Small chip test houses receive SOP-16 devices in plastic shipping tubes, and many still test them by hand. We sell them test equipment and want to add a gravity-feed test handler with two test sites. It takes stacked full tubes, presents two chips at a time to the customer's tester, and sorts them by result into tubes again. One operator looks after several machines, so this one must run alone between visits, with the commonest grade changing its own tubes. Jams must be easy to see and clear. It works at room temperature on a static-controlled floor. The stop button must cut motor power and air, and a loss of air must not drop chips or tubes.

We expect to build 40 a year. Our shop cuts, bends, welds, mills, turns, grinds and prints; local firms cast, mould, forge, extrude, coat and make electronics.

| Need | Target or limit |
|---|---|
| Device | 150 mil SOP-16: 9.9 long, 6.0 over leads, 1.5 mm thick, under 1 g |
| Tube | 8 × 4 × 520 mm, 0.7 mm wall, 15 g full, plugged in front |
| Output with a 0.3 s test | 5,000 devices/h |
| Running alone | 30 min |
| Grades | at least 6 |
| Contactors | 60 mm apart, up to 40 N each to close |
| Test head | docks from behind on two 12 mm pins, 164 mm apart |
| Space, console included | 1,050 wide × 1,250 deep × 2,000 mm high |
| Tube loading height | at most 1,700 mm |
| Mass | at most 250 kg |
| Supplies | 220 V single-phase, 600 W running; air at 0.5 MPa |
| Operator's forearms on the console | 100 N |
| Build cost | €20,000 |

The designer's answer:

**What half an hour alone means**

5,000 devices an hour is a pair every 1.44 s. A tube holds 51 chips (512 mm behind its plug, 9.9 mm each), so 30 minutes uses 49 tubes. The input is therefore a stack, and so is the supply of empty output tubes.

**Folding the chip's path**

A straight chute is simplest. But two tubes and a 390 mm queue, laid at 35°, already take 1,430 × cos 35° = 1,171 mm of the 1,250 mm depth, with no room left for sites and sorter. I fold the path instead. Chips slide rearward from a tilting head, turn down a vertical backplate past the sites, then turn forward onto a sloping bed.

The head tilts 35° and the bed slopes 36°. Their gradients of about 0.7 are well above the 0.3 or so of friction I expect. At 60° the entry track would fall 483 mm over its 279 mm run, not 195 mm, and push the sites down into the bed. The curves have a 110 mm radius, where a chip's length bows by 9.9²/(8 × 110) = 0.11 mm. The 2 mm channel leaves 0.5 mm.

**Stacking and letting out tubes**

The uprights end at 1,518 mm, below the loading limit, and hold 64 tubes above the latches. That is 39 minutes' work. Two air lifts share 9.4 N of stack and give 28 N each (two 6 mm pistons at 0.5 MPa).

A pin entering each tube would have to find its bore. My latch pins lie under the lowest tube's ends instead. They withdraw, the lifts lower the stack 10 mm onto two ramps, and a pusher moves the lowest tube out by 10 mm. The lifts then take back the rest.

The pusher needs several positions, so it has a stepper and belt. At 60 mm a turn, 0.45 N m gives 47 N; dragging under the whole stack takes about 0.3 × (9.3 + 9.4) = 6 N. Its 160 mm of travel carries the blade past the farther ramp's crest, so the empties slide into a side bin.

**Tilting without opening the track**

The head's pivot lies in the chip channel, so the raised head stands only 2 mm from the entry tracks, a gap that the chips bridge. The head should weigh about 2 kg. Even with all of that at the tubes' mouths, 85 mm out, it needs 1.7 N m, and the tubes add 0.1. A vane actuator on the shaft gives 3.7 N m without a reducer. Two 6801 bearings carry the head, bolts set both ends and a damper softens the landing. If air fails, a pilot check valve lets the head sink only slowly, as the vanes leak a little. The tube clamps have such valves too, since a full tube's weight lies 224 mm outside the shelf's edge and would tip it out from under a slack jaw. The jaw bears 29 mm inside that edge, and holds the tube with 0.15 × 224 / 29 = 1.2 N of its 28 N.

Each entry track stores about 39 chips, or 56 s of work, while the head reloads.

**Two feeds, two sites**

The contactors fix the 60 mm pitch. The feeds stand 30 mm to the left of the sites, and a slide with two pockets carries the chips across. Its solid top blocks both queues at either end of its stroke. At the left end the right-hand feed also serves the left site, so an empty left-hand queue stops neither site.

A dual-stroke cylinder gives the three positions. At full pressure on both sides, the 16 mm piston would hold the middle with only 100 − 90 = 10 N. Half pressure on the rod side raises that to 55 N, and leaves 45 N the other way.

Each plunger has two 10 mm pistons: 79 N against the contactor's 40 N. The contactor's collars take the surplus, so the leads don't. The plunger moves 20 mm of a 25 mm stroke between outside stops.

Gates, latches and singulators are small cylinders shut by a 3 N spring. Air opens them with 10.6 N against the spring's 4 N, so a loss of air leaves them closed.

**Sorting into seven lanes**

Two pockets and seven lanes make ten stopping places. They rule out simple cylinders, so the shuttle has a 100 W servo and belt: 34 N continuous for about 0.5 kg. In the worst case both chips go to the farthest lane. Filling takes about 0.3 s, 540 mm of travel at 1 m/s with its ramps 0.6 s, and two releases 0.2 s, or 1.1 s in all. The next test overlaps this.

Six lanes end in hand-changed tubes with lamps. The seventh changes its own. The lift lowers the full tube, and two fingers push it into a well while bringing the lowest empty one. Transfer and lift each use a 79 N twin-rod cylinder. The transfer beam reaches about 0.6 m from its drive, so a ball guide takes the yaw and an acetal ledge carries the far end.

**A frame that need not be accurate**

A 25 mm steel base plate alone would weigh 139 kg; with some 145 kg of everything else it breaks the mass limit. I weld the frame from 30 × 60 × 3 mm S235 tube. Machining it afterwards would cost too much, so the deck, backplate and output lift stand on 2 mm laminated shims with wide screw holes. The backplate can shift 2.5 mm up or down, and 1 mm sideways between the rear posts.

**Making forty a year**

Forty sets don't repay casting or moulding tools. Most plates are laser-cut flat and drilled in jigs. Most bent sheet has an inner radius of one thickness, and the trays have open, relieved corners. Most blocks are milled in two set-ups, with the channels open to one face.

Hardened steel tracks would need grinding after heat treatment. To hold the cost, the tracks are 6061 aluminium with hard nickel plate, which resists wear and drains static. Each track is two halves, one with the channel's full height cut in one set-up. A 2 mm slot along the roof shows a jam and lets a tool push it on. Plunger noses and singulator tips must be static-dissipative acetal; the model still names the plain grade.

The dowel holes of backplate, docking plate, track base and singulator block are reamed to a position of 0.03 mm. One round and one diamond pin at each joint allow for the error in pitch.

**Wiring, hoses and service**

Three valve manifolds sit on deck, backplate and bed, each fed by one multicore and one air hose. Most hoses to the head loop over it with slack. The stop button opens a two-channel relay, which cuts both motors and dumps the air.

The electrics are wired on the floor plate, which slides in from the rear. Next come the well and lift, the bed module, the unloader, the site module and the deck module. The entry tracks and head follow, then panels and console. The bed plate is the datum: the backplate is set to it, and the deck to the entry tracks.

**Check against the brief**

- Device and tube: met. The 6.3 × 2.0 mm channel passes the 6.0 × 1.5 mm device, and the input uprights' 8.6 mm slots take the 8 mm tube with 1 mm of play at each end.
- Output: to be tested. 1.1 s against 1.44 s leaves 0.3 s for valve and sensor delays.
- Running alone: open until the buyer gives the split between grades. The 30 minutes are met if no hand-changed grade takes over 2 % of the chips; its tube holds 51. A larger one needs a second lane. The input stack lasts 39 minutes. The output uprights hold over 60 empties.
- Grades: met, seven.
- Jams: met on the curved tracks by their slots. Missed in the head, the singulator, inlet and shuttle blocks, the distributor slide and the plunger noses, whose closed channels need slots or quick-release fastenings.
- Contactors: met, 60 mm apart with 79 N each.
- Test head: open. The two 12 mm holes are 164 mm apart, but only to the general ±0.5 mm, which can keep the second pin out; they need a position tolerance. Pins that enter by over 8 mm meet the backplate, which must then be drilled; their length has to be asked for.
- Space: met, about 920 × 1,135 × 1,791 mm over console, mains gland and signal tower.
- Loading height: met, 1,518 mm.
- Mass: estimated at 220 kg without the covers, to be weighed with them.
- Power: met, about 475 W (computer 250, 24 V loads 105, servo 100, monitor 20).
- Air: met; every cylinder is sized at 0.5 MPa.
- Forearms: to be tested. The console arm sees 33 N m and about 7 MPa, but the tray's free corner may feel springy, and would then need a rib underneath.
- Stop button: met by the relay, which cuts both motors and the air.
- Loss of air: missed at the output lift, to be tested at the head. Springs hold the gates and latches, and check valves slow the tilt and keep the tube clamps shut. A clamp needs 1.2 N of its 28 N, but the little air shut in it must outlast the head's sinking. The output lift lacks a check valve and needs one: it sinks, and a chip still in the lane can fall into the well.
- Cost: not costed; the parts and hours have to be priced against the €20,000. Air for the simple moves, plated aluminium tracks, laser-cut plates and the shimmed frame serve it.

Weak spots: guarding is missed. The machine is open, and pusher, plungers and shuttle can pinch a hand. Before release it needs a risk assessment, and clear, static-dissipative covers over its moving parts with switches that open the stop button's relay, within the 30 kg left under the mass limit. It has to be worked out how the covers clear the swinging head, its tubes and its hoses, and how they leave the input stack and the six hand-changed tubes within reach while the machine runs. The model still lacks these covers and switches. Sixty-four empties fill 48 % of the bin's section, which is tight for a loose pile. Chips land on the site's stop pin at about 1 m/s, and harder on the shuttle's gates, and at the feeds after running down an empty entry track; chipping must be checked at all three. The two halves of an entry track are reamed together and must be replaced as a pair.

design.py (build123d, millimetres) builds the pieces and their assembly, and ends with product, the parts list, where each made piece names the folder of its shop programs. Its other words: bodies: what moves as one, the first standing still; joins: how the copies of a body hold; joints: a tree, each at 0 in the pose drawn; stops: copies that meet at the end of a range; couples: gears, screws, belts and cables; cables: drawn only; order: each copy with the way it comes from, and how far; show: about six seconds of the product at work; carries: the load of its use; yearly: how many are made in a year; spec: the ratings, loads, sizes and flows of such a product; drives: what moves each axis; tools: tool points with their payload; tolerances: datums, sizes and fits that matter, by piece. Part 1 of 5:

FILE: design.py
"""Dual-site gravity-feed IC test handler for tubed 150 mil packages."""

import math
from contextlib import contextmanager

from build123d import *


# ---------------------------------------------------------------- sizes

# Frame: x from the left face, y from the front face of the base, z from the floor
WIDTH, DEPTH, HEIGHT = 700, 1010, 1518
TUBE_W, TUBE_H, TUBE_WALL, TUBE_R = 30, 60, 3, 3
BASE_Z = 70
SILL_Z = BASE_Z + TUBE_H
SLOPE = 36
DECK_POST_Y, MID_POST_Y, REAR_POST_Y = 150, 750, DEPTH - TUBE_H
CABINET_Z, PANEL_T = 1133, 2
DECK_FRONT, DECK_REAR, DECK_WIDTH, DECK_Z = -100, MID_POST_Y + TUBE_H, 320, 1165
RIM_Z = DECK_Z + TUBE_H
FLAT_W, FLAT_T, FLAT_YS = 40, 6, (-45, 185, 570)  # bearers of the deck plate
DECK_PLATE_T = 10
DECK_TOP = DECK_Z + FLAT_T + DECK_PLATE_T
FOOT_X, FOOT_Y, PAD, PAD_T = 42, 45, 80, 15
BEARER_YS, FLOOR_T = (350, 870), 4
FLOOR_Z = BASE_Z + TUBE_W + FLOOR_T
BED_TIE_SS = (230, 917, 1040)  # ties under the bed, along the slope
BACK_Y, BACK_T, BACK_LOW = 990, 12, 560  # backplate
LUG_W, LUG_H, LUG_T = 30, 25, 4
BRACE_Z, BRACE_T, BRACE_COVER_Z = 850, 4, 1027
BIG_POCKET, SMALL_POCKET = (663, 905, 185, 475, 88), (428, 566, 178, 288, 42)  # y, y, z, z, depth
SPACER = 55
SHIM = 2  # laminated shims under backplate, deck and output lift take up the weldment's error

# IC tube and chip channel for the JEDEC MS-012 (150 mil SOP) package. Input tubes lie with the leads up, which the curve turns toward the sockets
IC_W, IC_H, IC_LENGTH, IC_WALL = 8, 4, 520, 0.7
DEVICE_L, DEVICE_T, LEAD_T = 9.9, 1.5, 0.2  # 16 leads; singulator block, plunger nose and socket are the change parts for other lengths
CHANNEL_W, CHANNEL_H, PITCH = 6.3, 2, 60
TUBE_GROOVE, END_PLAY, PLUG_L = IC_W + 0.3, 1, 8  # a tube's seat; its play each way in the input stack; the plug in its front end
TUBE_LEAD, TUBE_LEAD_L = 2.4, 9  # lead-in for the end of a tube
FLARE, FLARE_L, STEP = 0.5, 2.5, 0.15  # each entry is flared; a plain face beside it lies a step back
TUBE_RISE = IC_H / 2 - IC_WALL - CHANNEL_H / 2 + 0.1  # puts an input tube's floor just above the channel's
GAP, LEAD_IN = 0.2, 0.4  # between tracks that pass each other; chamfer of a seat
SIDES = (-PITCH / 2, PITCH / 2)

# Air cylinders. Twin rod, by bore: width, thickness, length less stroke, plate, rod, rod pitch, screw pitch
TWIN = {6: (32, 14, 36, 6, 4, 14, 22), 10: (42, 15, 44, 8, 6, 20, 32)}
TWINS = {"Stack lift": (6, 10), "Clamp": (6, 10), "Plunger": (10, 25), "Transfer": (10, 60), "Output lift": (10, 15)}
CLAMP_OUT = 9  # the tube stops the jaw 1 short of the stroke, and takes its full force
PLUNGER_OUT, PLUNGE = 2, 20  # a plunger runs from its stop screw to the socket, and meets neither end of its cylinder
PIN_STROKE, PIN_NECK, PIN_BLOCK, PIN_SEAT, PIN_BODY, SEAT_TIP, SEAT_REACH = 5, 10, 34, 1, 11, 4.4, 11
PIN_SPRING = (3, 4)  # N, out and drawn in: a spring shuts every gate, pad and latch, and air opens it
SLANT, SLANT_REACH, SLANT_SLEEVE, SPOT_FACE, SIGHT_AT = 20, 32.3, 27, 9, 5  # a sensor leans past a gate's cylinder, and looks so far upstream of its pin
SLEEVE_HOLE = 3.8  # through an upright, for a sensor's sleeve
AIR, SHIFT_AIR = 0.5, 0.25  # MPa; the second on the distributor's rod side, so that its rear stage takes and holds the middle

# Belt drives: HTD 3M, 6 wide, on 20 teeth; heights from the plate that carries them
PULLEY_TEETH, BELT_PITCH, PULLEY_R, BELT_T, BELT_W, BELT_Z = 20, 3, 9.2, 1.2, 6, 5.8
BELT_RUN, CLAMP_HALF, CLAMP_SCREWS = PULLEY_R + 0.3, 11, (-5, 5)
MOTOR_PLAY, MOTOR_FLANGE = 2, 5  # a motor shifts in its pilot bore and screw holes, to tension the belt
MOTORS = {"Pusher": (57, 45, 38.1, 21, 66.67, 5.1), "Sorter": (40, 76, 30, 20, 46, 4.5)}  # frame, length, pilot, shaft, bolt circle, plain holes
LEAD = PULLEY_TEETH * BELT_PITCH
# Miniature guides: rail width, height, hole pitch; block width, height, length; screw pitch along, across; depth of the block's M3 threads
GUIDE = {"9C": (9, 6.5, 20, 20, 10, 29, 10, 15, 3), "12C": (12, 8, 25, 27, 13, 35, 15, 20, 3.5), "12H": (12, 8, 25, 27, 13, 45, 20, 20, 3.5)}
GUIDES = {"Pusher": ("12C", 195), "Sorter": ("12C", 315), "Distributor": ("9C", 95), "Transfer": ("12H", 110), "Lift": ("12H", 65)}  # size, length
BUFFER_D = 10

# Loader: from the middle of the stack, on the deck plate
STACK_X, STACK_Y, STACK_COUNT = 88, 345, 12
RAMP_H, RAMP_T, RAMP_YS, RAMP_CRESTS, RAMP_END = 71, 8, (-195, 175), (127, 152), 200
LIFT = TWINS["Stack lift"][1]
STACK_Z, GATE_GAP, LATCH_GAP = RAMP_H + LIFT, 0.6, 0.7  # the raised stack; room over a tube that leaves it, and over the latch pins
UPRIGHT_W, UPRIGHT_BACK, SLOT_W, COLUMN_T, COLUMN_H = 32, 18, 8.6, 12, 259
DECK_HOLES, DECK_RISER = ((-35, -300), (-35, 275)), (179, 45)
UNDER_DECK = DECK_Z - 18
PUSH_TRAVEL, PUSH_X, PUSH_Y, PUSH_BELT_Y, PUSH_PULLEYS = 160, -29, 50, 94, (-43, 170)

# Tilt head: from its pivot, which lies in the chip channel
TILT = 35
PIVOT = (180, 690, DECK_TOP + RAMP_H + IC_H / 2 - TUBE_RISE)
MOUTH = STACK_Y + IC_LENGTH / 2 - PIVOT[1]
HEAD_HALF, CHEEK_T, TOWER_T, TOWER_H, JAW_H, STOP_DROP = 47, 8, 8, 106, 30, 26
STUB_FLANGE, STUB_SHOULDER, PILLOW_T = 8, 4, 10
PILLOW_X = HEAD_HALF + CHEEK_T + STUB_FLANGE + STUB_SHOULDER
DAMPER_AT, DAMPER_TIP, BEARING_SEAT = (75, -66), 3, 20.99  # the damper's 6 of stroke lie evenly about the pivot's height, within 3 degrees of its axis

# Test sites: from the face of the track base, midway between the sites
SITE = (PIVOT[0] + PITCH / 2, BACK_Y - 20, 890)
FEEDS = (-PITCH, 0)
NOSE_HALF, NOSE_H, NOSE_T, STOP_PIN_Z, PLUNGER_Z, EXTRACTOR_T = 21, 20, 6, -3.5, 12, 1
BACKER_DEPTH, BODY_GROOVE, EXTRACTOR_BAR = 0.8, (5.1, 2.4), 3.8  # the ledges behind the leads' feet; width and depth of the room for the body
CONTACT_X, GUIDE_PINS = 2.7, [(-15, 5), (15, 5)]
STOP_BAR_Y, STOP_BAR_Z, STOP_BAR = -44, -15, (12, 8)
SLIDE_Z, SINGULATOR_Z, FEED_Z, GUIDE_Z, INLET_T = 55, 70, 110, 38, 16
SHELF_HALF, SHELF_Z = 68, PLUNGER_Z + TWIN[10][1] / 2
TRACK_R, TRACK_FLOOR, TRACK_ROOF, TRACK_CHEEK, TRACK_SCREW, SIGHT_SLOT = 110, 12, 4, 3.7, 6.5, 2
TRACK_FLOORS = {"Entry": -1, "Exit": 1}  # the floor lies inside the curve (-1) or outside it (1)
TRACK_W = CHANNEL_W + 2 * TRACK_CHEEK

# Bed: x as above, s up the slope from the front edge of the base, n from the top of the sloping rails
SHEET_T, BED_N, BED_PLATE_T, BED_PLATE_S = 1.5, -TUBE_H, 8, (905, 1177)  # the plate runs up to the backplate, and roofs the cabinet
BED_TOP = BED_N + BED_PLATE_T
WELL_X, WELL_S, WELL_N = (103, 512), (BED_TIE_SS[0] + TUBE_H / 2, BED_TIE_SS[1] - TUBE_H / 2), -142
COVER_X, COVER_H, COVER_SCREWS, GROMMET_AT = (514, 668), 10, (363, 805), (167, 110)
CHIP_N, LANE_PITCH, AUTO_X = -20, 30, 270
MANUAL_XS = [AUTO_X + LANE_PITCH * k for k in range(1, 7)]
HOLDER_S, LANE_S, SHUTTLE_S, TRACK_END_S, CHUTE_S = 915, 1015, 1060, 1090, 866
LANE_X, LANE_N = (AUTO_X - 11, MANUAL_XS[-1] + 18), -32
SORT_TRAVEL, SORT_S, SORT_BELT_S, SORT_PULLEYS, SORT_CLAMP = 270, 1066, 1097, (215, 575), 56
OVERRUN = 5  # past the end lanes, over the limit sensors to the buffers
OVER_TRAVEL, NOTCH_LEAD = 1, 0.8  # the fingers' notches run past the stack of empties, and are twice as much wider; their chamfers
OUT_X, BEAM_N, BEAM_T, LIFT_S, LIFT_BAR_T, LIFT_BRACKET_T = AUTO_X - TWINS["Transfer"][1] + OVER_TRAVEL, (-38, -28), 15, 812, 15, 5
OUT_TUBE_S, SEAT_PUSH, SEAT_SPARE = CHUTE_S - IC_LENGTH, 3, 1  # the seated tube; how far the pin pushes it, and the stroke that is then left
NEST_L, NEST_TAIL, NEST_T = 18, 24, 8
BAR_X, BAR_T, BAR_H, BAR_N, BAR_FRONT, BAR_POST_S, BAR_END = 145, 12, 25, 54.5, 22, 996, 1012
OUT_D, OUT_SLOT = 45, 17
LOWER_Y, LOWER_TOP, UPPER_Y, UPPER_TOP = 266, 655, 701, 1030
BOX_X, BOX_S = (500, 662), (908, 1022)
LAMP_S, LAMP_BOARD = 930, (176, 24)
TRUNK_HOLE, BUTTON_HOLE, LAMP_HOLE = (130, 1095, 36), (555, 975, 36), (488, 975, 15)  # x, s, diameter
TEST_HOLE, TOWER_LEAD_HOLE, AIR_HOLE = (SITE[0], 1155, 26), (620, 1155, 26), (645, 1105, 26)
BOARD_T, IO_BOARD = 1.6, (100, 160)

# Console and tower
CONSOLE_AT, CONSOLE_TURN, TRAY_W, TRAY_L, TRAY_SLOPE, SHELF_W, SHELF_L = (487, 492, 1218), 30, 420, 154, 40, 250, 178
MONITOR_X, MONITOR_W, MONITOR_H, VESA = 202, 342, 280, 75
ARM_Y, ARM_POST_Y = (15, 265), 233
BIN_W, BIN_H, BIN_Y, TRAY_T, TOWER_PLATE_T = 85, 53, (-10, 625), 3, 6
TOWER_AT, TOWER_HOLE, SHELF_HOLE, COVER_HOLE = (390, 640), (620, 947), (110, 60), (647, 857)
FRONT_PANEL = (318, WIDTH - TUBE_W - 1, 778, 1068)  # x, x, z, z

RIGHT, LEFT, BACK, FRONT, UP, DOWN = (Vector(v) for v in ((1, 0, 0), (-1, 0, 0), (0, 1, 0), (0, -1, 0), (0, 0, 1), (0, 0, -1)))
CUT = Mode.SUBTRACT
THREAD_PITCH = {2: 0.4, 2.5: 0.45, 3: 0.5, 4: 0.7, 5: 0.8, 6: 1, 8: 1.25, 10: 1, 14: 1.5, 16: 2}  # M10 and M14 are fine
CLEARANCE = {2.5: 2.9, 3: 3.4, 4: 4.5, 5: 5.5, 6: 6.6}
COUNTERBORE = {3: 6.5, 4: 7.5, 5: 9.5}
DOWEL_D, DOWEL_L, DOWEL_HOLES = 3, 10, (2.99, 3.03)  # pressed into the first, sliding in the second
DOWEL_POSITION = 0.03  # zone of the dowel holes at the test sites; a round and a diamond pin take up 0.06 of error in their pitch
EDGE_BREAK = 0.3  # brushed on the cut edges that a hand meets
WASHERS = {3: (3.2, 9, 1, 3.4), 4: (4.3, 12, 1.6, 6.2), 5: (5.3, 15, 2, 9), 6: (6.4, 17, 3, 11)}  # DIN 7349: bore, outside, thickness; the hole that it covers
RIVET_NUTS, RIVET_SHANK = {4: (6.1, 8, 10), 5: (7.1, 9, 12), 6: (9.1, 11, 14)}, 4  # hole, head and length as set; the thread starts behind the shank
SCREW_LENGTHS = (4, 5, 6, 8, 10, 12, 14, 16, 20, 25, 30, 35, 40, 45, 50)


def sin(degrees):
    return math.sin(math.radians(degrees))


def cos(degrees):
    return math.cos(math.radians(degrees))


def tan(degrees):
    return math.tan(math.radians(degrees))


def slope_z(y, n=0):
    """The height, at y, of the plane that lies n above the sloping rails."""
    return SILL_Z + y * tan(SLOPE) + n / cos(SLOPE)


def on_bed(s, n):
    """y and z of a point of the bed."""
    return s * cos(SLOPE) - n * sin(SLOPE), SILL_Z + s * sin(SLOPE) + n * cos(SLOPE)


def circle_of(count, radius, start=0):
    return [(radius * cos(start + 360 * k / count), radius * sin(start + 360 * k / count)) for k in range(count)]


def corners_of(a, b):
    return [(u * a / 2, v * b / 2) for u in (-1, 1) for v in (-1, 1)]


# The chip's way over the two curves, as (y, z) from the tilt pivot and from the site
CHIP_Y = SITE[1] - CHANNEL_H / 2
ENTRY_RUN = CHIP_Y - STEP - PIVOT[1]
ENTRY_PATH = [(cos(TILT), -sin(TILT)), (ENTRY_RUN, -ENTRY_RUN * tan(TILT)), (ENTRY_RUN, SITE[2] + FEED_Z - PIVOT[2])]
EXIT_PATH = [(CHIP_Y - SITE[1], -NOSE_H - GAP), (CHIP_Y - SITE[1], slope_z(CHIP_Y, CHIP_N + STEP) - SITE[2]),
             (on_bed(TRACK_END_S, CHIP_N + STEP)[0] - SITE[1], on_bed(TRACK_END_S, CHIP_N + STEP)[1] - SITE[2])]
ENTRY_CENTRE = (ENTRY_RUN - TRACK_R, ENTRY_PATH[1][1] - TRACK_R * tan((90 - TILT) / 2))
EXIT_CENTRE = (EXIT_PATH[1][0] - TRACK_R, EXIT_PATH[1][1] + TRACK_R * tan((90 - SLOPE) / 2))
LUG_ANGLES = (5, 12)  # the screws of a track lug, round the curve from the vertical


# ---------------------------------------------------------------- features

def spot(axis, u, v, w):
    """The point at w along an axis; u and v are the other two coordinates, in the order x, y, z."""
    return Vector({"X": (w, u, v), "Y": (u, w, v), "Z": (u, v, w)}[axis])


def outline(axis, corners, at):
    """A sketch across an axis, through corners (u, v) or (u, v, radius)."""
    points, runs = [spot(axis, c[0], c[1], at) for c in corners], []
    for k, (point, corner) in enumerate(zip(points, corners)):
        if len(corner) < 3:
            runs.append((point, point, None))
            continue
        a, b = (points[k - 1] - point).normalized(), (points[(k + 1) % len(points)] - point).normalized()
        half = a.get_angle(b) / 2
        start, end = (point + way * corner[2] / tan(half) for way in (a, b))
        crown = point + (a + b).normalized() * corner[2] * (1 / sin(half) - 1)
        runs.append((start, end, Edge.make_three_point_arc(start, crown, end)))
    edges = []
    for (_, end, arc), (start, _, _) in zip(runs, runs[1:] + runs[:1]):
        edges += [arc] if arc else []
        edges += [Edge.make_line(end, start)] if (start - end).length > 1e-6 else []
    return Face(Wire(edges))


def rect(u0, u1, v0, v1, radius=0):
    return [(u, v, radius) if radius else (u, v) for u, v in ((u0, v0), (u1, v0), (u1, v1), (u0, v1))]


def mirrored(half):
    """Corners of an outline that is symmetric about u = 0, from those of its right half."""
    return half + [(-c[0], *c[1:]) for c in reversed(half)]


def prism(axis, corners, start, end, mode=Mode.ADD):
    extrude(outline(axis, corners, start), amount=abs(end - start), dir=spot(axis, 0, 0, end - start).normalized(), mode=mode)


def prisms(axis, outlines, start, end, mode=Mode.ADD):
    extrude([outline(axis, c, start) for c in outlines], amount=abs(end - start), dir=spot(axis, 0, 0, end - start).normalized(), mode=mode)


def block(x0, x1, y0, y1, z0, z1, mode=Mode.ADD):
    prism("Z", rect(x0, x1, y0, y1), z0, z1, mode)


def rounds(axis, d, centres, start, end, mode=Mode.ADD):
    """Bosses or holes along an axis."""
    with Locations(*[Plane(spot(axis, u, v, (start + end) / 2), z_dir=spot(axis, 0, 0, 1)) for u, v in centres]):
        Cylinder(d / 2, abs(end - start), mode=mode)


def hexagon(across_flats, start, end, mode=Mode.ADD):
    prism("Z", circle_of(6, across_flats / 2 / cos(30)), start, end, mode)


def turned(profile, mode=Mode.ADD):
    """A profile of (radius, z) about the z axis."""
    revolve(outline("Y", profile, 0), Axis.Z, mode=mode)


def band(path, near, far, radius):
    """Corners of a strip that lies from near to far on the left of a path; radius is the inner one at each turn."""
    points = [Vector(p) for p in path]
    ways = [(b - a).normalized() for a, b in zip(points, points[1:])]
    faces = [], []
    for k, point in enumerate(points):
        a, b = ways[max(k - 1, 0)], ways[min(k, len(ways) - 1)]
        left, turn = UP.cross(a + b) / (1 + a.dot(b)), a.cross(b).Z
        for face, offset, inner in ((faces[0], near, turn < 0), (faces[1], far, turn > 0)):
            p = point + left * offset
            face.append((p.X, p.Y, radius + (far - near) * (not inner)) if abs(turn) > 1e-6 else (p.X, p.Y))
    return faces[0] + faces[1][::-1]


def bent(axis, path, thickness, start, end, radius=None):
    """Sheet on the left of a path, bent at an inner radius of one thickness."""
    prism(axis, band(path, 0, thickness, radius or thickness), start, end)


def tray(width, length, height, thickness):
    """A box of sheet with open corners, standing on z = 0 about the origin."""
    x, y, relief = width / 2, length / 2, 2 * thickness + 0.5
    bent("Y", [(-x, height), (-x, 0), (x, 0), (x, height)], thickness, relief - y, y - relief)
    bent("X", [(-y, height), (-y, 0), (y, 0), (y, height)], thickness, relief - x, x - relief)


def end_cuts(length, start, end):
    """Saws a bar along x at 0 and at length; start and end are (mitre, bevel)."""
    for at, (mitre, bevel), keep in ((0, start, Keep.TOP), (length, end, Keep.BOTTOM)):
        split(bisect_by=Plane((at, 0, 0), z_dir=(1, -tan(mitre), -tan(bevel))), keep=keep)


def grooves(xs, along, start, end, floor, top, width=CHANNEL_W):
    """Chip channels at each x."""
    prisms(along, [rect(x - width / 2, x + width / 2, floor, top) for x in xs], start, end, CUT)


def flares(mouths, flow, sunk, width=CHANNEL_W, depth=CHANNEL_H, by=FLARE, length=FLARE_L):
    """Widens and deepens the entries of channels; mouths lie in the open side, and sunk points to the bottom."""
    with Locations(*[Plane(mouth, x_dir=flow.cross(sunk), z_dir=sunk) for mouth in mouths]):
        Wedge(width + 2 * by, length, depth + by, by, 0, width + by, depth, align=(Align.CENTER, Align.MIN, Align.MIN), mode=CUT)


def break_edges(part, thickness, size):
    """Chamfers the cut rim of a flat or bent sheet on both of its faces; a size of 0 leaves it as cut."""
    if size:
        across = {edge for edge in part.edges().filter_by(GeomType.LINE) if abs(edge.length - thickness) < 1e-6}
        rim = [face for face in part.faces() if across.intersection(face.edges())]
        chamfer([edge for face in rim for edge in face.edges() if edge not in across], size)


HOLES = {}  # piece: the holes that the layout's screws and fittings need in it


def screw_holes(piece, part):
    """Drills, reams, counterbores and taps a piece for what the layout fastens to it."""
    cutters = []
    for kind, d, at, way, depth in HOLES.get(piece, {}).values():
        r, profile = d / 2, [(d / 2, depth), (0, depth)]
        if kind == "drilled":
            profile = [(r, depth), (0, depth + r / tan(59))]
        if kind == "reamed":
            profile = [(r, depth), (0, depth + r / tan(59))] if part.is_inside(at + way * (depth + 2.5)) else [(r, depth + 2.5), (0, depth + 2.5)]
        if kind == "countersunk":
            profile = [(0, r)]
        if kind == "tapped":
            pitch = THREAD_PITCH[d]
            core, full, drilled = r - pitch / 2, depth + 1.5 * pitch, depth + 3.2 * pitch
            tip = drilled + core / tan(59)
            blind = part.is_inside(at + way * (tip + 0.9))
            profile = [(r, full), (core, full), (core, drilled), (0, tip)] if blind else [(r, tip + 1), (0, tip + 1)]
        cutters.append(Plane(at, z_dir=way) * Solid.revolve(outline("Y", [(0, 0), (r, 0), *profile], 0), 360, Axis.Z))
    if cutters:
        add(cutters, mode=CUT)


# ---------------------------------------------------------------- welded frame

INNER = WIDTH - 2 * TUBE_W
SLOPE_START = TUBE_H / 2 / tan(SLOPE)
SLOPE_LENGTH = (REAR_POST_Y - TUBE_H / 2 * sin(SLOPE)) / cos(SLOPE) - SLOPE_START
MID_POST_FOOT, DECK_POST_FOOT = slope_z(MID_POST_Y + TUBE_H / 2), slope_z(DECK_POST_Y + TUBE_H / 2)
RIM_LENGTH = DECK_REAR - PANEL_T - DECK_FRONT - TUBE_W / 2
SQUARE = (0, 0)
# piece: width, length on the axis, and (mitre, bevel) at each end
TUBES = {
    "Base side": (TUBE_W, DEPTH - TUBE_W, (-45, 0), (45, 0)),
    "Base front": (TUBE_W, WIDTH - TUBE_W, (-45, 0), (45, 0)),
    "Base rear": (TUBE_W, WIDTH - TUBE_W, (-45, 0), (45, 0)),
    "Sill": (TUBE_H, INNER, SQUARE, SQUARE),
    "Floor bearer": (TUBE_W, INNER, SQUARE, SQUARE),
    "Sloping rail": (TUBE_W, SLOPE_LENGTH, (0, SLOPE - 90), (0, SLOPE)),
    "Lower bed tie": (TUBE_W, WIDTH - 14, SQUARE, SQUARE),
    "Middle bed tie": (TUBE_W, WIDTH - 14, SQUARE, SQUARE),
    "Upper bed tie": (TUBE_W, WIDTH - 14, SQUARE, SQUARE),
    "Rear post": (TUBE_W, CABINET_Z - SILL_Z, SQUARE, SQUARE),
    "Right post": (TUBE_W, CABINET_Z - MID_POST_FOOT, (0, SLOPE), SQUARE),
    "Left post": (TUBE_W, DECK_Z - MID_POST_FOOT, (0, SLOPE), SQUARE),
    "Deck post": (TUBE_W, DECK_Z - DECK_POST_FOOT, (0, SLOPE), SQUARE),
    "Top side": (TUBE_W, REAR_POST_Y - DECK_REAR, SQUARE, SQUARE),
    "Top beam": (TUBE_W, INNER, SQUARE, SQUARE),
    "Rear beam": (TUBE_W, INNER, SQUARE, SQUARE),
    "Deck stub": (TUBE_W, DECK_Z - CABINET_Z, SQUARE, SQUARE),
    "Left rim": (TUBE_W, RIM_LENGTH, (-45, 0), SQUARE),
    "Right rim": (TUBE_W, RIM_LENGTH, (45, 0), SQUARE),
    "Front rim": (TUBE_W, DECK_WIDTH - TUBE_W, (-45, 0), (45, 0)),
    "Console post": (TUBE_H, CONSOLE_AT[2] - TRAY_T - TUBE_W - (CABINET_Z + PANEL_T + FLAT_T), SQUARE, SQUARE),
    "Console arm": (TUBE_W, ARM_Y[1] - ARM_Y[0], SQUARE, SQUARE),
}


def frame_tube(piece):
    """Rectangular hollow section along x, TUBE_H high."""
    width, length, start, end = TUBES[piece]
    with BuildPart() as p:
        with BuildSketch(Plane.YZ.offset(-TUBE_H)):
            RectangleRounded(width, TUBE_H, TUBE_R)
            Rectangle(width - 2 * TUBE_WALL, TUBE_H - 2 * TUBE_WALL, mode=CUT)
        extrude(amount=length + 2 * TUBE_H)
        end_cuts(length, start, end)
        screw_holes(piece, p.part)
    return p.part


def make_base_side():
    return frame_tube("Base side")


def make_base_front():
    return frame_tube("Base front")


def make_base_rear():
    return frame_tube("Base rear")


def make_sill():
    return frame_tube("Sill")


def make_floor_bearer():
    return frame_tube("Floor bearer")


def make_sloping_rail():
    return frame_tube("Sloping rail")


def make_lower_bed_tie():
    return frame_tube("Lower bed tie")


def make_middle_bed_tie():
    return frame_tube("Middle bed tie")


def make_upper_bed_tie():
    return frame_tube("Upper bed tie")


def make_rear_post():
    return frame_tube("Rear post")


def make_right_post():
    return frame_tube("Right post")


def make_left_post():
    return frame_tube("Left post")


def make_deck_post():
    return frame_tube("Deck post")


def make_top_side():
    return frame_tube("Top side")


def make_top_beam():
    return frame_tube("Top beam")


def make_rear_beam():
    return frame_tube("Rear beam")


def make_deck_stub():
    return frame_tube("Deck stub")


def make_left_rim():
    return frame_tube("Left rim")


def make_right_rim():
    return frame_tube("Right rim")


def make_front_rim():
    return frame_tube("Front rim")


def make_console_post():
    return frame_tube("Console post")


def make_console_arm():
    return frame_tube("Console arm")


def plate(piece, corners, thickness, windows=(), holes=(), edge_break=0):
    """A flat piece on z = 0, with its windows and its holes (x, y, diameter)."""
    with BuildPart() as p:
        prism("Z", corners, 0, thickness)
        if windows:
            prisms("Z", windows, 0, thickness, CUT)
        break_edges(p.part, thickness, edge_break)
        for x, y, d in holes:
            rounds("Z", d, [(x, y)], 0, thickness, CUT)
        screw_holes(piece, p.part)
    return p.part


def make_foot_pad():
    return plate("Foot pad", rect(-PAD / 2, PAD / 2, -PAD / 2, PAD / 2, 4), PAD_T)


def make_panel_lug():
    return plate("Panel lug", mirrored([(LUG_W / 2, 0), (LUG_W / 2, LUG_H, 4)]), LUG_T)


def make_deck_flat():
    return plate("Deck flat", rect(TUBE_W - DECK_WIDTH / 2, DECK_WIDTH / 2 - TUBE_W, -FLAT_W / 2, FLAT_W / 2), FLAT_T)


def make_tube_cap():
    return plate("Tube cap", rect(-TUBE_W / 2, TUBE_W / 2, -TUBE_H / 2, TUBE_H / 2, TUBE_R), PANEL_T)


BRACE_RUN, BRACE_RISE = DECK_WIDTH - TUBE_W, DECK_Z - BRACE_Z
BRACE_LENGTH, BRACE_ANGLE = math.hypot(BRACE_RUN, BRACE_RISE), math.degrees(math.atan2(BRACE_RISE, BRACE_RUN))


def make_knee_brace(edge_break=EDGE_BREAK):
    """A gusset with a flange under its diagonal, along which x runs."""
    land = 2 * BRACE_T + 1
    with BuildPart() as p:
        bent("X", [(0, TUBE_H - TUBE_R), (0, 0), (land, 0)], BRACE_T, land * tan(BRACE_ANGLE), BRACE_LENGTH - land / tan(BRACE_ANGLE))
        prism("Z", [(land * tan(BRACE_ANGLE), land), (BRACE_LENGTH - land / tan(BRACE_ANGLE), land),
                    (BRACE_RISE * sin(BRACE_ANGLE), BRACE_RISE * cos(BRACE_ANGLE))], 0, BRACE_T)
        break_edges(p.part, BRACE_T, edge_break)
        screw_holes("Knee brace", p.part)
    return p.part


def make_brace_cover():
    """Closes the foot of the brace and laps over the post; its top is folded back as a ledge."""
    rise = BRACE_COVER_Z - BRACE_Z
    run, land = rise / tan(BRACE_ANGLE) - 3, 2 * PANEL_T + 1
    with BuildPart() as p:
        bent("X", [(-land, 0), (0, 0), (0, -SPACER + 1)], PANEL_T, 0, run - land - 6)
        prism("Z", [(TUBE_R - TUBE_W, -land), (TUBE_R - TUBE_W, 5 - rise), (2, 5 - rise), (run - land, -land - 2), (run - land - 6, -land)], 0, PANEL_T)
        screw_holes("Brace cover", p.part)
    return p.part


# ---------------------------------------------------------------- panels

SEAM = 1.5
SIDE_PANEL = [(118, SILL_Z + SEAM), (REAR_POST_Y - SEAM, SILL_Z + SEAM, 2),
              (REAR_POST_Y - SEAM, slope_z(REAR_POST_Y - SEAM, -TUBE_H - SEAM), 2), (118, slope_z(118, -TUBE_H - SEAM))]
FAN_AT, FAN = (520, 330), 120
MAINS_AT, TESTER_XS, TESTER_Z = (110, 190), (250, 330, 410), 190


def vents(u0, v0, columns, rows):
    return [rect(u0 + 60 * i, u0 + 60 * i + 48, v0 + 14 * k, v0 + 14 * k + 6, 3) for i in range(columns) for k in range(rows)]


def make_right_panel(edge_break=EDGE_BREAK):
    inset = 2 * SHEET_T
    return plate("Right panel", SIDE_PANEL, PANEL_T, [rect(y0 + inset, y1 - inset, z0 + inset, z1 - inset, 2)
                                                      for y0, y1, z0, z1, _ in (BIG_POCKET, SMALL_POCKET)], edge_break=edge_break)


def make_left_panel(edge_break=EDGE_BREAK):
    return plate("Left panel", SIDE_PANEL, PANEL_T, vents(620, 200, 4, 10), edge_break=edge_break)  # air inlet


def side_pocket(piece, sizes, edge_break=0):
    y0, y1, z0, z1, depth = sizes
    with BuildPart() as p:
        tray(y1 - y0, z1 - z0, depth, SHEET_T)
        break_edges(p.part, SHEET_T, edge_break)
        screw_holes(piece, p.part)
    return p.part


def make_air_pocket(edge_break=EDGE_BREAK):
    return side_pocket("Air pocket", BIG_POCKET, edge_break)


def make_switch_pocket():
    return side_pocket("Switch pocket", SMALL_POCKET)


def make_rear_panel(edge_break=EDGE_BREAK):
    """With the fan's grille and the cut-outs of three DB-25 plugs."""
    x, z = FAN_AT
    grille = [rect(x - half, x + half, z + v - 3, z + v + 3, 3) for v in range(-45, 46, 10) for half in [round(math.sqrt(57**2 - (abs(v) + 3) ** 2))]]
    return plate("Rear panel", rect(TUBE_W + SEAM, WIDTH - TUBE_W - SEAM, SILL_Z + SEAM, BACK_LOW - SEAM, 2), PANEL_T,
                 [*grille, *(rect(u - 20.5, u + 20.5, TESTER_Z - 6, TESTER_Z + 6, 2) for u in TESTER_XS)], [(*MAINS_AT, 16.5)], edge_break)


def make_top_cover(edge_break=EDGE_BREAK):
    left, right, rear = PIVOT[0] - 60, PIVOT[0] + 60, 925
    return plate("Top cover", [(DECK_WIDTH + 4, MID_POST_Y), (WIDTH, MID_POST_Y, 3), (WIDTH, DEPTH, 3), (0, DEPTH, 3), (0, DECK_REAR + 4),
                               (left, DECK_REAR + 4),
                               (left, rear, 8), (right, rear, 8), (right, DECK_REAR + 4), (DECK_WIDTH + 4, DECK_REAR + 4, 2)], PANEL_T, edge_break=edge_break)


GUARD_Z = (878, 1090)


def make_post_guard():
    """Wraps the left post's corner, where the tubes are put into the unloader."""
    with BuildPart() as p:
        bent("Z", [(TUBE_W, TUBE_H - 4), (TUBE_W, 0), (2, 0)], SHEET_T, 0, GUARD_Z[1] - GUARD_Z[0], TUBE_R)
        screw_holes("Post guard", p.part)
    return p.part


def make_front_panel(edge_break=EDGE_BREAK):
    return plate("Front panel", rect(*FRONT_PANEL, 3), PANEL_T, edge_break=edge_break)


def make_floor_plate():
    return plate("Floor plate", rect(TUBE_W + 1, WIDTH - TUBE_W - 1, TUBE_W + TUBE_H + 2, DEPTH - TUBE_W - 1, 4), FLOOR_T)


RACK_HALF, RACK_H, RACK_T = 270, 415, 4


def make_electrical_panel():
    with BuildPart() as p:
        bent("X", [(0, 36), (0, -RACK_T), (RACK_H, -RACK_T)], RACK_T, -RACK_HALF, RACK_HALF)
        screw_holes("Electrical panel", p.part)
    return p.part


def make_tube_bin(edge_break=EDGE_BREAK):
    """Takes the empty input tubes; the wall on the rim is cut down for a hand."""
    length, middle = BIN_Y[1] - BIN_Y[0], sum(BIN_Y) / 2
    with BuildPart() as p:
        tray(BIN_W, length, BIN_H, SHEET_T)
        prism("X", [(190 - middle, BIN_H), (212 - middle, 22, 4), (352 - middle, 22, 4), (374 - middle, BIN_H)], -BIN_W / 2, SHEET_T - BIN_W / 2, CUT)
        break_edges(p.part, SHEET_T, edge_break)
        screw_holes("Tube bin", p.part)
    return p.part


def make_tower_plate():
    """Welded to the rim behind the way of the empty tubes."""
    reach = DECK_WIDTH - TOWER_AT[0]
    with BuildPart() as p:
        rounds("Z", 100, [(0, 0)], 0, TOWER_PLATE_T)
        prism("Z", [(reach, -18), (0, -18), (0, 45), (reach, 80)], 0, TOWER_PLATE_T)
        rounds("Z", 12.5, [(0, 0)], 0, TOWER_PLATE_T, CUT)
        screw_holes("Tower plate", p.part)
    return p.part


def make_console_foot():
    return plate("Console foot", rect(-76, 76, -46, 46, 5), FLAT_T)


def make_console_tray(edge_break=EDGE_BREAK):
    """The monitor's shelf, the keyboard's slope and its lip, in one sheet."""
    edge = Vector(-cos(TRAY_SLOPE), -sin(TRAY_SLOPE)) * TRAY_L
    lip = edge + Vector(-sin(TRAY_SLOPE), cos(TRAY_SLOPE)) * 14
    with BuildPart() as p:
        bent("X", [(SHELF_L, 0), (0, 0), (edge.X, edge.Y), (lip.X, lip.Y)], TRAY_T, 0, TRAY_W)
        prism("Z", [(SHELF_W, 18, 6), (TRAY_W, 18), (TRAY_W, SHELF_L), (SHELF_W, SHELF_L)], -TRAY_T, 0, CUT)
        break_edges(p.part, TRAY_T, edge_break)
        screw_holes("Console tray", p.part)
    return p.part


# ---------------------------------------------------------------- loader

def make_deck_plate(edge_break=EDGE_BREAK):
    """With the bore for a NEMA 23 motor, and a window for the hoses."""
    inset = TUBE_W + 3  # room to set it to the entry tracks
    return plate("Deck plate", rect(inset - STACK_X, DECK_WIDTH - inset - STACK_X, DECK_FRONT + inset - STACK_Y, MID_POST_Y - STACK_Y, 3),
                 DECK_PLATE_T, [rect(106, 126, -106, 10, 8)], [(PUSH_PULLEYS[1], PUSH_BELT_Y, round(MOTORS["Pusher"][2]) + MOTOR_PLAY)], edge_break)


def make_stack_column():
    return plate("Stack column", rect(-UPRIGHT_W / 2, UPRIGHT_W / 2, 0, COLUMN_H), COLUMN_T)


UPRIGHT_Z = RAMP_H + IC_H + GATE_GAP
UPRIGHT_H, UPRIGHT_D, UPRIGHT_STEP = HEIGHT - DECK_TOP - UPRIGHT_Z, 35, 34


def make_stack_upright():
    """Guides one end of the input tubes; y runs outward from that end. Only the lowest tube of the lowered stack passes under it."""
    with BuildPart() as p:
        block(-UPRIGHT_W / 2, UPRIGHT_W / 2, UPRIGHT_BACK - UPRIGHT_D, UPRIGHT_BACK, 0, UPRIGHT_H)
        grooves([0], "Z", 0, UPRIGHT_H, UPRIGHT_BACK - UPRIGHT_D, END_PLAY, SLOT_W)
        block(-UPRIGHT_W / 2, UPRIGHT_W / 2, UPRIGHT_BACK - 8, UPRIGHT_BACK, UPRIGHT_H - UPRIGHT_STEP, UPRIGHT_H, CUT)
        screw_holes("Stack upright", p.part)
    return p.part


LIFT_PAD_H, LIFT_Y = 10, UPRIGHT_BACK - TWIN[6][1] / 2


def make_lift_pad():
    """Its nose rises into the upright's slot, under the lowest tube and beside the one that has just been pushed out."""
    with BuildPart() as p:
        prism("Z", mirrored([(3.8, -13), (3.8, 4.5, 3.2), (15, 6), (15, UPRIGHT_BACK - 1)]), 0, 4)
        block(-3.8, 3.8, -13, -6.5, 4, LIFT_PAD_H)
        screw_holes("Lift pad", p.part)
    return p.part


def ramp(piece, crest):
    """The tubes slide along its top. The empty ones slide down its end, and push each other over the rim into the bin."""
    return plate(piece, [(-22, 0), (RAMP_END, 0), (RAMP_END, RIM_Z - DECK_TOP + 2), (crest, RAMP_H, 10), (-22, RAMP_H, 3)], RAMP_T)


def make_front_ramp():
    return ramp("Front ramp", RAMP_CRESTS[0])


def make_rear_ramp():
    return ramp("Rear ramp", RAMP_CRESTS[1])


SHIELD_X, SHIELD_Y, SHIELD_H = (62, 155), PUSH_BELT_Y + 34, 50


def make_belt_shield():
    """Stands behind the pusher's belt, under the way of the blade."""
    return plate("Belt shield", [(SHIELD_X[0], 0), (SHIELD_X[1], 0), (SHIELD_X[1], SHIELD_H, 2), (SHIELD_X[0], SHIELD_H, 2)], RAMP_T)


END_X, END_Y, END_Z = 64, -276, 62


def make_end_stand():
    """Carries the two sensors that see whether a passing tube has its plug in front."""
    return plate("End stand", mirrored([(8, 0), (8, END_Z - 15, 4), (45, END_Z - 15, 2), (45, END_Z, 2)]), RAMP_T)


PUSH_BASE_T, PUSH_HALF, BLADE_T, PUSH_CLAMP = 8, 18, 6, 10
BLADE_GAP = 1.5  # under the second tube, which sags between the ramps


def make_pusher_base():
    reach = PUSH_BELT_Y - PUSH_Y
    return plate("Pusher base", [(-PUSH_HALF, -16, 2), (PUSH_HALF, -16), (PUSH_HALF, reach, 2), (2, reach, 2), (2, 20, 4), (-PUSH_HALF, 20, 2)], PUSH_BASE_T)


def make_pusher_blade(edge_break=EDGE_BREAK):
    """Its top passes under the second tube, and carries the stack until the lifts take it."""
    top = RAMP_H + IC_H - BLADE_GAP - GUIDE["12C"][4]
    return plate("Pusher blade", [(-16, 0), (16, 0), (16, top - 15, 8), (95, top - 9, 2), (95, top, 2), (-210, top, 2), (-210, top - 9, 2),
                                  (-16, top - 15, 8)], BLADE_T, edge_break=edge_break)


def make_belt_clamp():
    """Seven teeth of the belt lie in the grooves of the slit, which the carriage closes."""
    land, floor, top = BELT_RUN - PULLEY_R, BELT_Z - 0.2, GUIDE["12C"][4]
    with BuildPart() as p:
        block(-CLAMP_HALF, CLAMP_HALF, -8.5, 8.5, 2, top)
        block(-CLAMP_HALF, CLAMP_HALF, land - BELT_T - 0.55, land, floor, top, CUT)
        rounds("Z", 2, [(BELT_PITCH * k, land + 0.2) for k in range(-3, 4)], floor, top, CUT)
        screw_holes("Belt clamp", p.part)
    return p.part


# ---------------------------------------------------------------- tilt head

HEAD_FLOOR, HEAD_UNDER, HEAD_FRONT = -CHANNEL_H / 2, -12, MOUTH - 36
COVER_LOW, GATE_Y, HEAD_SENSOR_Y = 6, -18, -38
TOWER_Z = HEAD_FLOOR + COVER_LOW


MOUTH_LEAD = [(TUBE_LEAD_L - HEAD_HALF, MOUTH), (-HEAD_HALF, MOUTH + TUBE_LEAD)]  # draws a tube that lies rearward to the line of the mouths


def make_head_bed():
    """The floor of both channels, and in front of it the shelf on which the tubes' mouths lie; they come from the left, up a chamfer."""
    wide, shelf, ramp_h = HEAD_HALF + CHEEK_T + 2, TUBE_RISE - IC_H / 2, 1.5
    with BuildPart() as p:
        prism("Z", mirrored([(wide, HEAD_FRONT, 4), (wide, MOUTH - 10, 2), (HEAD_HALF, MOUTH - 10, 3.5), (HEAD_HALF, -1)]), HEAD_UNDER, HEAD_FLOOR)
        prism("Z", [(-wide, HEAD_FRONT), (wide, HEAD_FRONT), (wide, MOUTH), *MOUTH_LEAD, (-wide, MOUTH + TUBE_LEAD)], shelf, HEAD_FLOOR, CUT)
        prism("Y", [(-wide, shelf - ramp_h), (ramp_h / tan(30) - wide, shelf), (-wide, shelf)], HEAD_FRONT, MOUTH, CUT)
        screw_holes("Head bed", p.part)
    return p.part


def make_head_cover():
    with BuildPart() as p:
        prism("X", [(MOUTH, 0), (-1, 0), (-1, PIN_BLOCK), (-48, PIN_BLOCK), (-48, COVER_LOW), (MOUTH, COVER_LOW)], GAP - HEAD_HALF, HEAD_HALF - GAP)
        prism("Z", [*MOUTH_LEAD, (-HEAD_HALF, MOUTH)], 0, COVER_LOW, CUT)
        grooves(SIDES, "Y", MOUTH, -1, 0, CHANNEL_H)
        flares([(x, MOUTH, 0) for x in SIDES], BACK, UP)
        screw_holes("Head cover", p.part)
    return p.part


def tail_at(reach):
    """A point of the cheek's tail, which lies level on its stop screw when the head is up."""
    return reach * cos(TILT) + STOP_DROP * sin(TILT), reach * sin(TILT) - STOP_DROP * cos(TILT)


CHEEK_UNDER, CHEEK_FRONT = tail_at(12)[1], MOUTH + 3


def head_cheek(piece):
    with BuildPart() as p:
        prism("Z", [(CHEEK_FRONT, CHEEK_UNDER, 2), tail_at(12), (*tail_at(36), 2), (32, 12, 4), (8, 18, 20), (-48, 58, 20), (MOUTH + 4, TOWER_H + 4, 8),
                    (MOUTH - 32, TOWER_H, 6), (MOUTH - 24, 12, 4), (CHEEK_FRONT, 12, 5.5)], 0, CHEEK_T)
        rounds("Z", 12, [(0, 0)], 0, CHEEK_T, CUT)  # H7, for the stub shaft's spigot
        screw_holes(piece, p.part)
    return p.part


def make_left_cheek():
    return head_cheek("Left cheek")


def make_right_cheek():
    return head_cheek("Right cheek")


def make_clamp_tower():
    return plate("Clamp tower", rect(-HEAD_HALF, HEAD_HALF, TOWER_Z, TOWER_H), TOWER_T, [rect(-12, 12, 30, 80, 6)])


def make_hose_bridge():
    return plate("Hose bridge", rect(1 - HEAD_HALF, HEAD_HALF - 1, -38, TOWER_T, 3), 4, [rect(x - 13, x + 13, -31, -15, 6) for x in SIDES])


def make_clamp_jaw():
    """Its notch centres the tube and presses it on the shelf."""
    half, lead = IC_W / 2 + 0.1, 1
    with BuildPart() as p:
        block(-16, 16, -6.5, 6.5, -1, JAW_H)
        block(-half, half, -6.5, 6.5, -1, IC_H / 2, CUT)
        prism("Y", mirrored([(half + lead, -1), (half, lead - 1)]), -6.5, 6.5, CUT)
        screw_holes("Clamp jaw", p.part)
    return p.part


def make_damper_block():
    return plate("Damper block", rect(HEAD_HALF + CHEEK_T - DAMPER_AT[0], 14, -16, 16), 12)


def make_stub_shaft():
    """Spigot in the cheek, flange, shoulder and a k5 seat for a 6801 bearing; the bore takes the actuator's shaft."""
    seat, end = STUB_FLANGE + STUB_SHOULDER, STUB_FLANGE + STUB_SHOULDER + 5
    with BuildPart() as p:
        turned([(4, -4), (5.6, -4), (5.99, -3.6), (5.99, 0), (14, 0), (14, STUB_FLANGE), (7.2, STUB_FLANGE), (7.2, seat), (6.003, seat), (6.003, end - 0.4),
                (5.6, end), (4, end)])
        screw_holes("Stub shaft", p.part)
    return p.part


def pillow_block(piece, boss):
    """With a K7 seat for a 6801 bearing."""
    foot = DECK_TOP - PIVOT[2]
    with BuildPart() as p:
        prism("Z", [(-boss, foot), (44, foot), (44, foot + 10, 4), (boss, foot + 30, 12), (boss, boss, boss - 1), (-boss, boss, boss - 1)], 0, PILLOW_T)
        turned([(0, 0), (BEARING_SEAT / 2 + LEAD_IN, 0), (BEARING_SEAT / 2, LEAD_IN), (BEARING_SEAT / 2, 5), (0, 5)], CUT)
        rounds("Z", 18.5, [(0, 0)], 5, PILLOW_T, CUT)
        screw_holes(piece, p.part)
    return p.part


def make_drive_pillow_block():
    return pillow_block("Drive pillow block", 28)


def make_idle_pillow_block():
    return pillow_block("Idle pillow block", 18)


def pin(piece, tip, reach):
    """Screws on the M3 rod of a pin cylinder, with thread locker."""
    end = PIN_BODY + reach
    with BuildPart() as p:
        turned([(0, 0), (2.3, 0), (2.5, 0.2), (2.5, PIN_BODY), (tip / 2, PIN_BODY), (tip / 2, end - 0.3), (tip / 2 - 0.3, end), (0, end)])
        screw_holes(piece, p.part)
    return p.part


def make_stop_pin():
    return pin("Stop pin", 2, 6.8)


def make_singulator_pad():
    """Meets the chip 0.8 before the end of its stroke, with the force of the cylinder's spring."""
    return pin("Singulator pad", 2, PIN_BLOCK - PIN_NECK - PIN_SEAT - PIN_BODY - PIN_STROKE - DEVICE_T + 0.8)


def make_seat_pin():
    return pin("Seat pin", SEAT_TIP, SEAT_REACH)


# ---------------------------------------------------------------- curved tracks

def track_half(piece, path, side, relieved=False):
    """Side -1 is the left half, with the rail inside the curve; side 1 the right half, with the rail outside it. Each has a lip of the roof,
    and between the lips a slot runs from end to end, through which a jam is seen and pushed on. The half with the floor has the channel's height in one cut."""
    floor = TRACK_FLOORS[piece.split()[0]]
    flow = (spot("X", *path[1], 0) - spot("X", *path[0], 0)).normalized()
    mouth = spot("X", *path[0], -side * CHANNEL_W / 2)

    def strip(a, b):
        near, far = sorted((floor * a, floor * b))
        return band(path, near, far, TRACK_R + near)

    with BuildPart() as p:
        prism("X", strip(-TRACK_ROOF, TRACK_FLOOR), side * CHANNEL_W / 2, side * TRACK_W / 2)
        prism("X", strip(-TRACK_ROOF, -CHANNEL_H / 2), side * SIGHT_SLOT / 2, side * CHANNEL_W / 2)
        if side == floor:
            prism("X", strip(CHANNEL_H / 2, TRACK_FLOOR), -CHANNEL_W / 2, CHANNEL_W / 2)
        free = (TRACK_FLOOR + 1) * (side != floor)
        flares([mouth + flow.cross(RIGHT) * side * free / 2], flow, RIGHT * side, free + CHANNEL_H, CHANNEL_W)
        if relieved:  # room for the head's bed as it swings down
            lip = Vector(path[0]) + Vector(-sin(TILT), -cos(TILT)) * (CHANNEL_H / 2 + 0.4)
            prism("X", [(lip.X, lip.Y), (lip.X + 1.5, lip.Y - 30), (lip.X - 20, lip.Y - 30), (lip.X - 20, lip.Y)], -TRACK_W, TRACK_W, CUT)
        screw_holes(piece, p.part)
    return p.part


def make_entry_inner_rail():
    return track_half("Entry inner rail", ENTRY_PATH, -1, True)


def make_entry_outer_rail():
    return track_half("Entry outer rail", ENTRY_PATH, 1, True)


def make_exit_inner_rail():
    return track_half("Exit inner rail", EXIT_PATH, -1)


def make_exit_outer_rail():
    return track_half("Exit outer rail", EXIT_PATH, 1)


TRACK_GAP = PITCH - TRACK_W


def track_spacer(piece, y0, y1, z0, z1):
    with BuildPart() as p:
        block(-TRACK_GAP / 2, TRACK_GAP / 2, y0, y1, z0, z1)
        screw_holes(piece, p.part)
    return p.part


def make_track_lug():
    return track_spacer("Track lug", -35, 0, 3, 31)


def make_track_stand():
    return track_spacer("Track stand", -12.5, 12.5, 0, 55)


# ---------------------------------------------------------------- test sites

BASE_X, BASE_T = (-110, 66), BACK_Y - SITE[1]

SLIDE_X, SLIDE_BODY, SLIDE_WING = sum(FEEDS) / 2, 45, (6, 9)  # half length of its body; depth and height of its wings
SLIDE_HALF = PITCH + 5  # its top stays under both feeds at either end of the stroke
SLIDE_LEG, SLIDE_LEG_T = -INLET_T - GUIDE["9C"][4], 7.5
ROD_AT, SLIDE_STOP_AT, BRACKET_T = (-16, (SLIDE_Z + SINGULATOR_Z) / 2), (SLIDE_LEG - 3, 47), 8
PLUNGER_REAR = -PIN_BLOCK - TWIN[10][3] - 1 - TWIN[10][2] - TWINS["Plunger"][1] - PLUNGER_OUT
SOCKET_H, DOCK_T = 8.5, 8


def make_backplate(edge_break=EDGE_BREAK):
    """The sockets stand in its window, and their leads leave by the two slots under it."""
    return plate("Backplate", rect(TUBE_W + 1 - SITE[0], WIDTH - TUBE_W - 1 - SITE[0], BACK_LOW - SITE[2], CABINET_Z - 3 - SITE[2], 3), BACK_T,
                 [mirrored([(24, -24, 4), (24, -54, 5), (36, -54, 5), (36, -24, 4), (54, -24, 6), (54, 24, 6)])], edge_break=edge_break)


def make_docking_plate():
    """The test head's guide pins enter the two H7 holes."""
    return plate("Docking plate", rect(-95, 95, -55, 55, 6), DOCK_T, [rect(x - 9, x + 9, -8, 10, 4.5) for x in SIDES], [(x, 0, 12) for x in (-82, 82)])


def make_track_base():
    return plate("Track base", rect(*BASE_X, NOSE_H + GAP, FEED_Z), BASE_T)


def channel_block(piece, x0, x1, thickness, z0, z1, xs):
    """A block with upright channels in its rear face."""
    with BuildPart() as p:
        block(x0, x1, -thickness, 0, z0, z1)
        grooves(xs, "Z", z0, z1, -CHANNEL_H, 0)
        flares([(x, 0, z1) for x in xs], DOWN, FRONT)
        screw_holes(piece, p.part)
    return p.part


def make_singulator_block():
    return channel_block("Singulator block", SLIDE_X - 55, SLIDE_X + 55, PIN_BLOCK, SINGULATOR_Z, FEED_Z, FEEDS)


def make_inlet_block():
    return channel_block("Inlet block", BASE_X[0] + 4, BASE_X[1] - 8, INLET_T, NOSE_H + GAP, SLIDE_Z, SIDES)


def make_plunger_head():
    """Carries the stop pin's cylinder, the sensor and the nose."""
    with BuildPart() as p:
        block(-NOSE_HALF, NOSE_HALF, -PIN_BLOCK, -NOSE_T, -NOSE_H, NOSE_H)
        screw_holes("Plunger head", p.part)
        rounds("Y", 5.5, [(0, STOP_PIN_Z)], -PIN_BLOCK, -NOSE_T, CUT)
    return p.part


def make_plunger_nose():
    """Two ledges back the feet of the leads and the body lies free between them, so that its height does not count.
    The socket's guide pins enter the reamed holes."""
    with BuildPart() as p:
        block(-NOSE_HALF, NOSE_HALF, -NOSE_T, 0, -NOSE_H, NOSE_H)
        for width, depth in ((CHANNEL_W, BACKER_DEPTH), BODY_GROOVE):
            grooves([0], "Z", -NOSE_H, NOSE_H, -depth, 0, width)
            flares([(0, 0, NOSE_H)], DOWN, FRONT, width, depth)
        screw_holes("Plunger nose", p.part)
        rounds("Y", 2.2, [(0, STOP_PIN_Z)], -NOSE_T, 0, CUT)
        rounds("Y", 3.3, [(0.6, STOP_PIN_Z + SIGHT_AT)], -NOSE_T, 0, CUT)
        rounds("Y", DOWEL_HOLES[1], GUIDE_PINS, -NOSE_T, 0, CUT)
    return p.part


def make_distributor_slide():
    """Two pockets; its top, which runs out in a wing at each end, holds back both queues wherever else it stands."""
    low, high, front, back = SLIDE_Z + GAP, SINGULATOR_Z - GAP, SLIDE_LEG - SLIDE_LEG_T, -STEP
    wing = SINGULATOR_Z - SLIDE_WING[1]
    with BuildPart() as p:
        prism("X", [(front, GUIDE_Z - 12), (SLIDE_LEG, GUIDE_Z - 12), (SLIDE_LEG, low), (back, low), (back, high), (front, high)], -SLIDE_BODY, SLIDE_BODY)
        prism("Y", mirrored([(SLIDE_BODY, low), (SLIDE_BODY, wing, 5.2), (SLIDE_HALF, wing), (SLIDE_HALF, high)]), -SLIDE_WING[0], back)
        grooves(SIDES, "Z", low, high, -CHANNEL_H, 0)
        flares([(x, 0, high) for x in SIDES], DOWN, FRONT)
        screw_holes("Distributor slide", p.part)
    return p.part


def make_cylinder_bracket():
    """One at each end of the slide, with a stop screw and a window for its wing; the right one carries the cylinder."""
    return plate("Cylinder bracket", rect(SLIDE_STOP_AT[0] - 7, BASE_T - 1, SLIDE_STOP_AT[1] - 7, ROD_AT[1] + 18, 2), BRACKET_T,
                 [rect(-SLIDE_WING[0] - 1, 1, SLIDE_Z - 1, SINGULATOR_Z + 1, 1)])


def make_extractor():
    """Its middle bar, as wide as the chip's body, draws the chip out of the socket. The contacts reach the leads through two slots,
    which end at the channel's walls and run out at the bottom, so that no edge stands in the leads' way."""
    wall, bar = CHANNEL_W / 2, EXTRACTOR_BAR / 2
    return plate("Extractor", mirrored([(bar, -NOSE_H), (bar, 11, 0.5), (wall, 11, 0.5), (wall, -NOSE_H), (NOSE_HALF, -NOSE_H, 1), (NOSE_HALF, NOSE_H, 1)]),
                 EXTRACTOR_T, holes=[(*at, 3.1) for at in GUIDE_PINS])


def make_stop_bar():
    """Its two screws set the drawn-back noses in line with the inlet and the exit tracks."""
    with BuildPart() as p:
        block(8 - SHELF_HALF, SHELF_HALF - 8, -STOP_BAR[0] / 2, STOP_BAR[0] / 2, -STOP_BAR[1] / 2, STOP_BAR[1] / 2)
        screw_holes("Stop bar", p.part)
    return p.part


def make_plunger_shelf():
    return plate("Plunger shelf", rect(-SHELF_HALF, SHELF_HALF, PLUNGER_REAR, -45, 3), 8)


def make_plunger_side():
    return plate("Plunger side", [(PLUNGER_REAR, SHELF_Z), (PLUNGER_REAR, 2, 3), (-54, -19.5, 10), (BASE_T, -19.5), (BASE_T, SHELF_Z)], 8,
                 [rect(-38, 2, -8, 10, 6)])


# ---------------------------------------------------------------- bed

def make_bed_sheet(edge_break=EDGE_BREAK):
    """Apron and borders of the well, with a service hatch under the raised cover."""
    return plate("Bed sheet", rect(TUBE_W + 1, WIDTH - TUBE_W - 1, 72, BED_PLATE_S[0] - 0.5, 2), SHEET_T,
                 [rect(WELL_X[0] + SHEET_T, WELL_X[1] - SHEET_T, WELL_S[0] + SHEET_T, WELL_S[1] - SHEET_T, 2),
                  rect(COVER_X[0] + 22, COVER_X[1] - 22, COVER_SCREWS[0] + 30, COVER_SCREWS[1] - 30, 8)], [(*GROMMET_AT, 44)], edge_break)


def sheet_box(piece, xs, ss, height, edge_break=0):
    with BuildPart() as p:
        tray(xs[1] - xs[0], ss[1] - ss[0], height, SHEET_T)
        break_edges(p.part, SHEET_T, edge_break)
        screw_holes(piece, p.part)
    return p.part


def make_tube_well(edge_break=EDGE_BREAK):
    """Takes the full output tubes."""
    return sheet_box("Tube well", WELL_X, WELL_S, BED_N - WELL_N - 0.5, edge_break)


def make_raised_cover(edge_break=EDGE_BREAK):
    """Its corner is notched round the console's cables, so that it lifts off without them; y runs down the slope."""
    width, length = COVER_X[1] - COVER_X[0], WELL_S[1] - WELL_S[0] - 4
    x, y = COVER_HOLE[0] - 19 - sum(COVER_X) / 2, sum(WELL_S) / 2 - COVER_HOLE[1] + 19
    with BuildPart() as p:
        tray(width, length, COVER_H, SHEET_T)
        prism("Z", [(x, y, 6), (width, y), (width, -length), (x, -length)], 0, COVER_H, CUT)
        break_edges(p.part, SHEET_T, edge_break)
        screw_holes("Raised cover", p.part)
    return p.part


def make_button_box():
    return sheet_box("Button box", BOX_X, BOX_S, SPACER + SHEET_T - 0.5)


def make_bed_plate(edge_break=EDGE_BREAK):
    """With the bore for the servo."""
    return plate("Bed plate", rect(TUBE_W + 1, WIDTH - TUBE_W - 1, *BED_PLATE_S, 2), BED_PLATE_T,
                 holes=[(SORT_PULLEYS[1], SORT_BELT_S, MOTORS["Sorter"][2] + MOTOR_PLAY)], edge_break=edge_break)


CARRIAGE_N, CARRIAGE_T, SHUTTLE_HALF = BED_TOP + GUIDE["12C"][4], 5.5, 46
FLOOR_N, ROOF_N = CHIP_N - CHANNEL_H / 2, CHIP_N + CHANNEL_H / 2
SHUTTLE_YS = (SHUTTLE_S + GAP - SORT_S, TRACK_END_S - GAP - SORT_S)
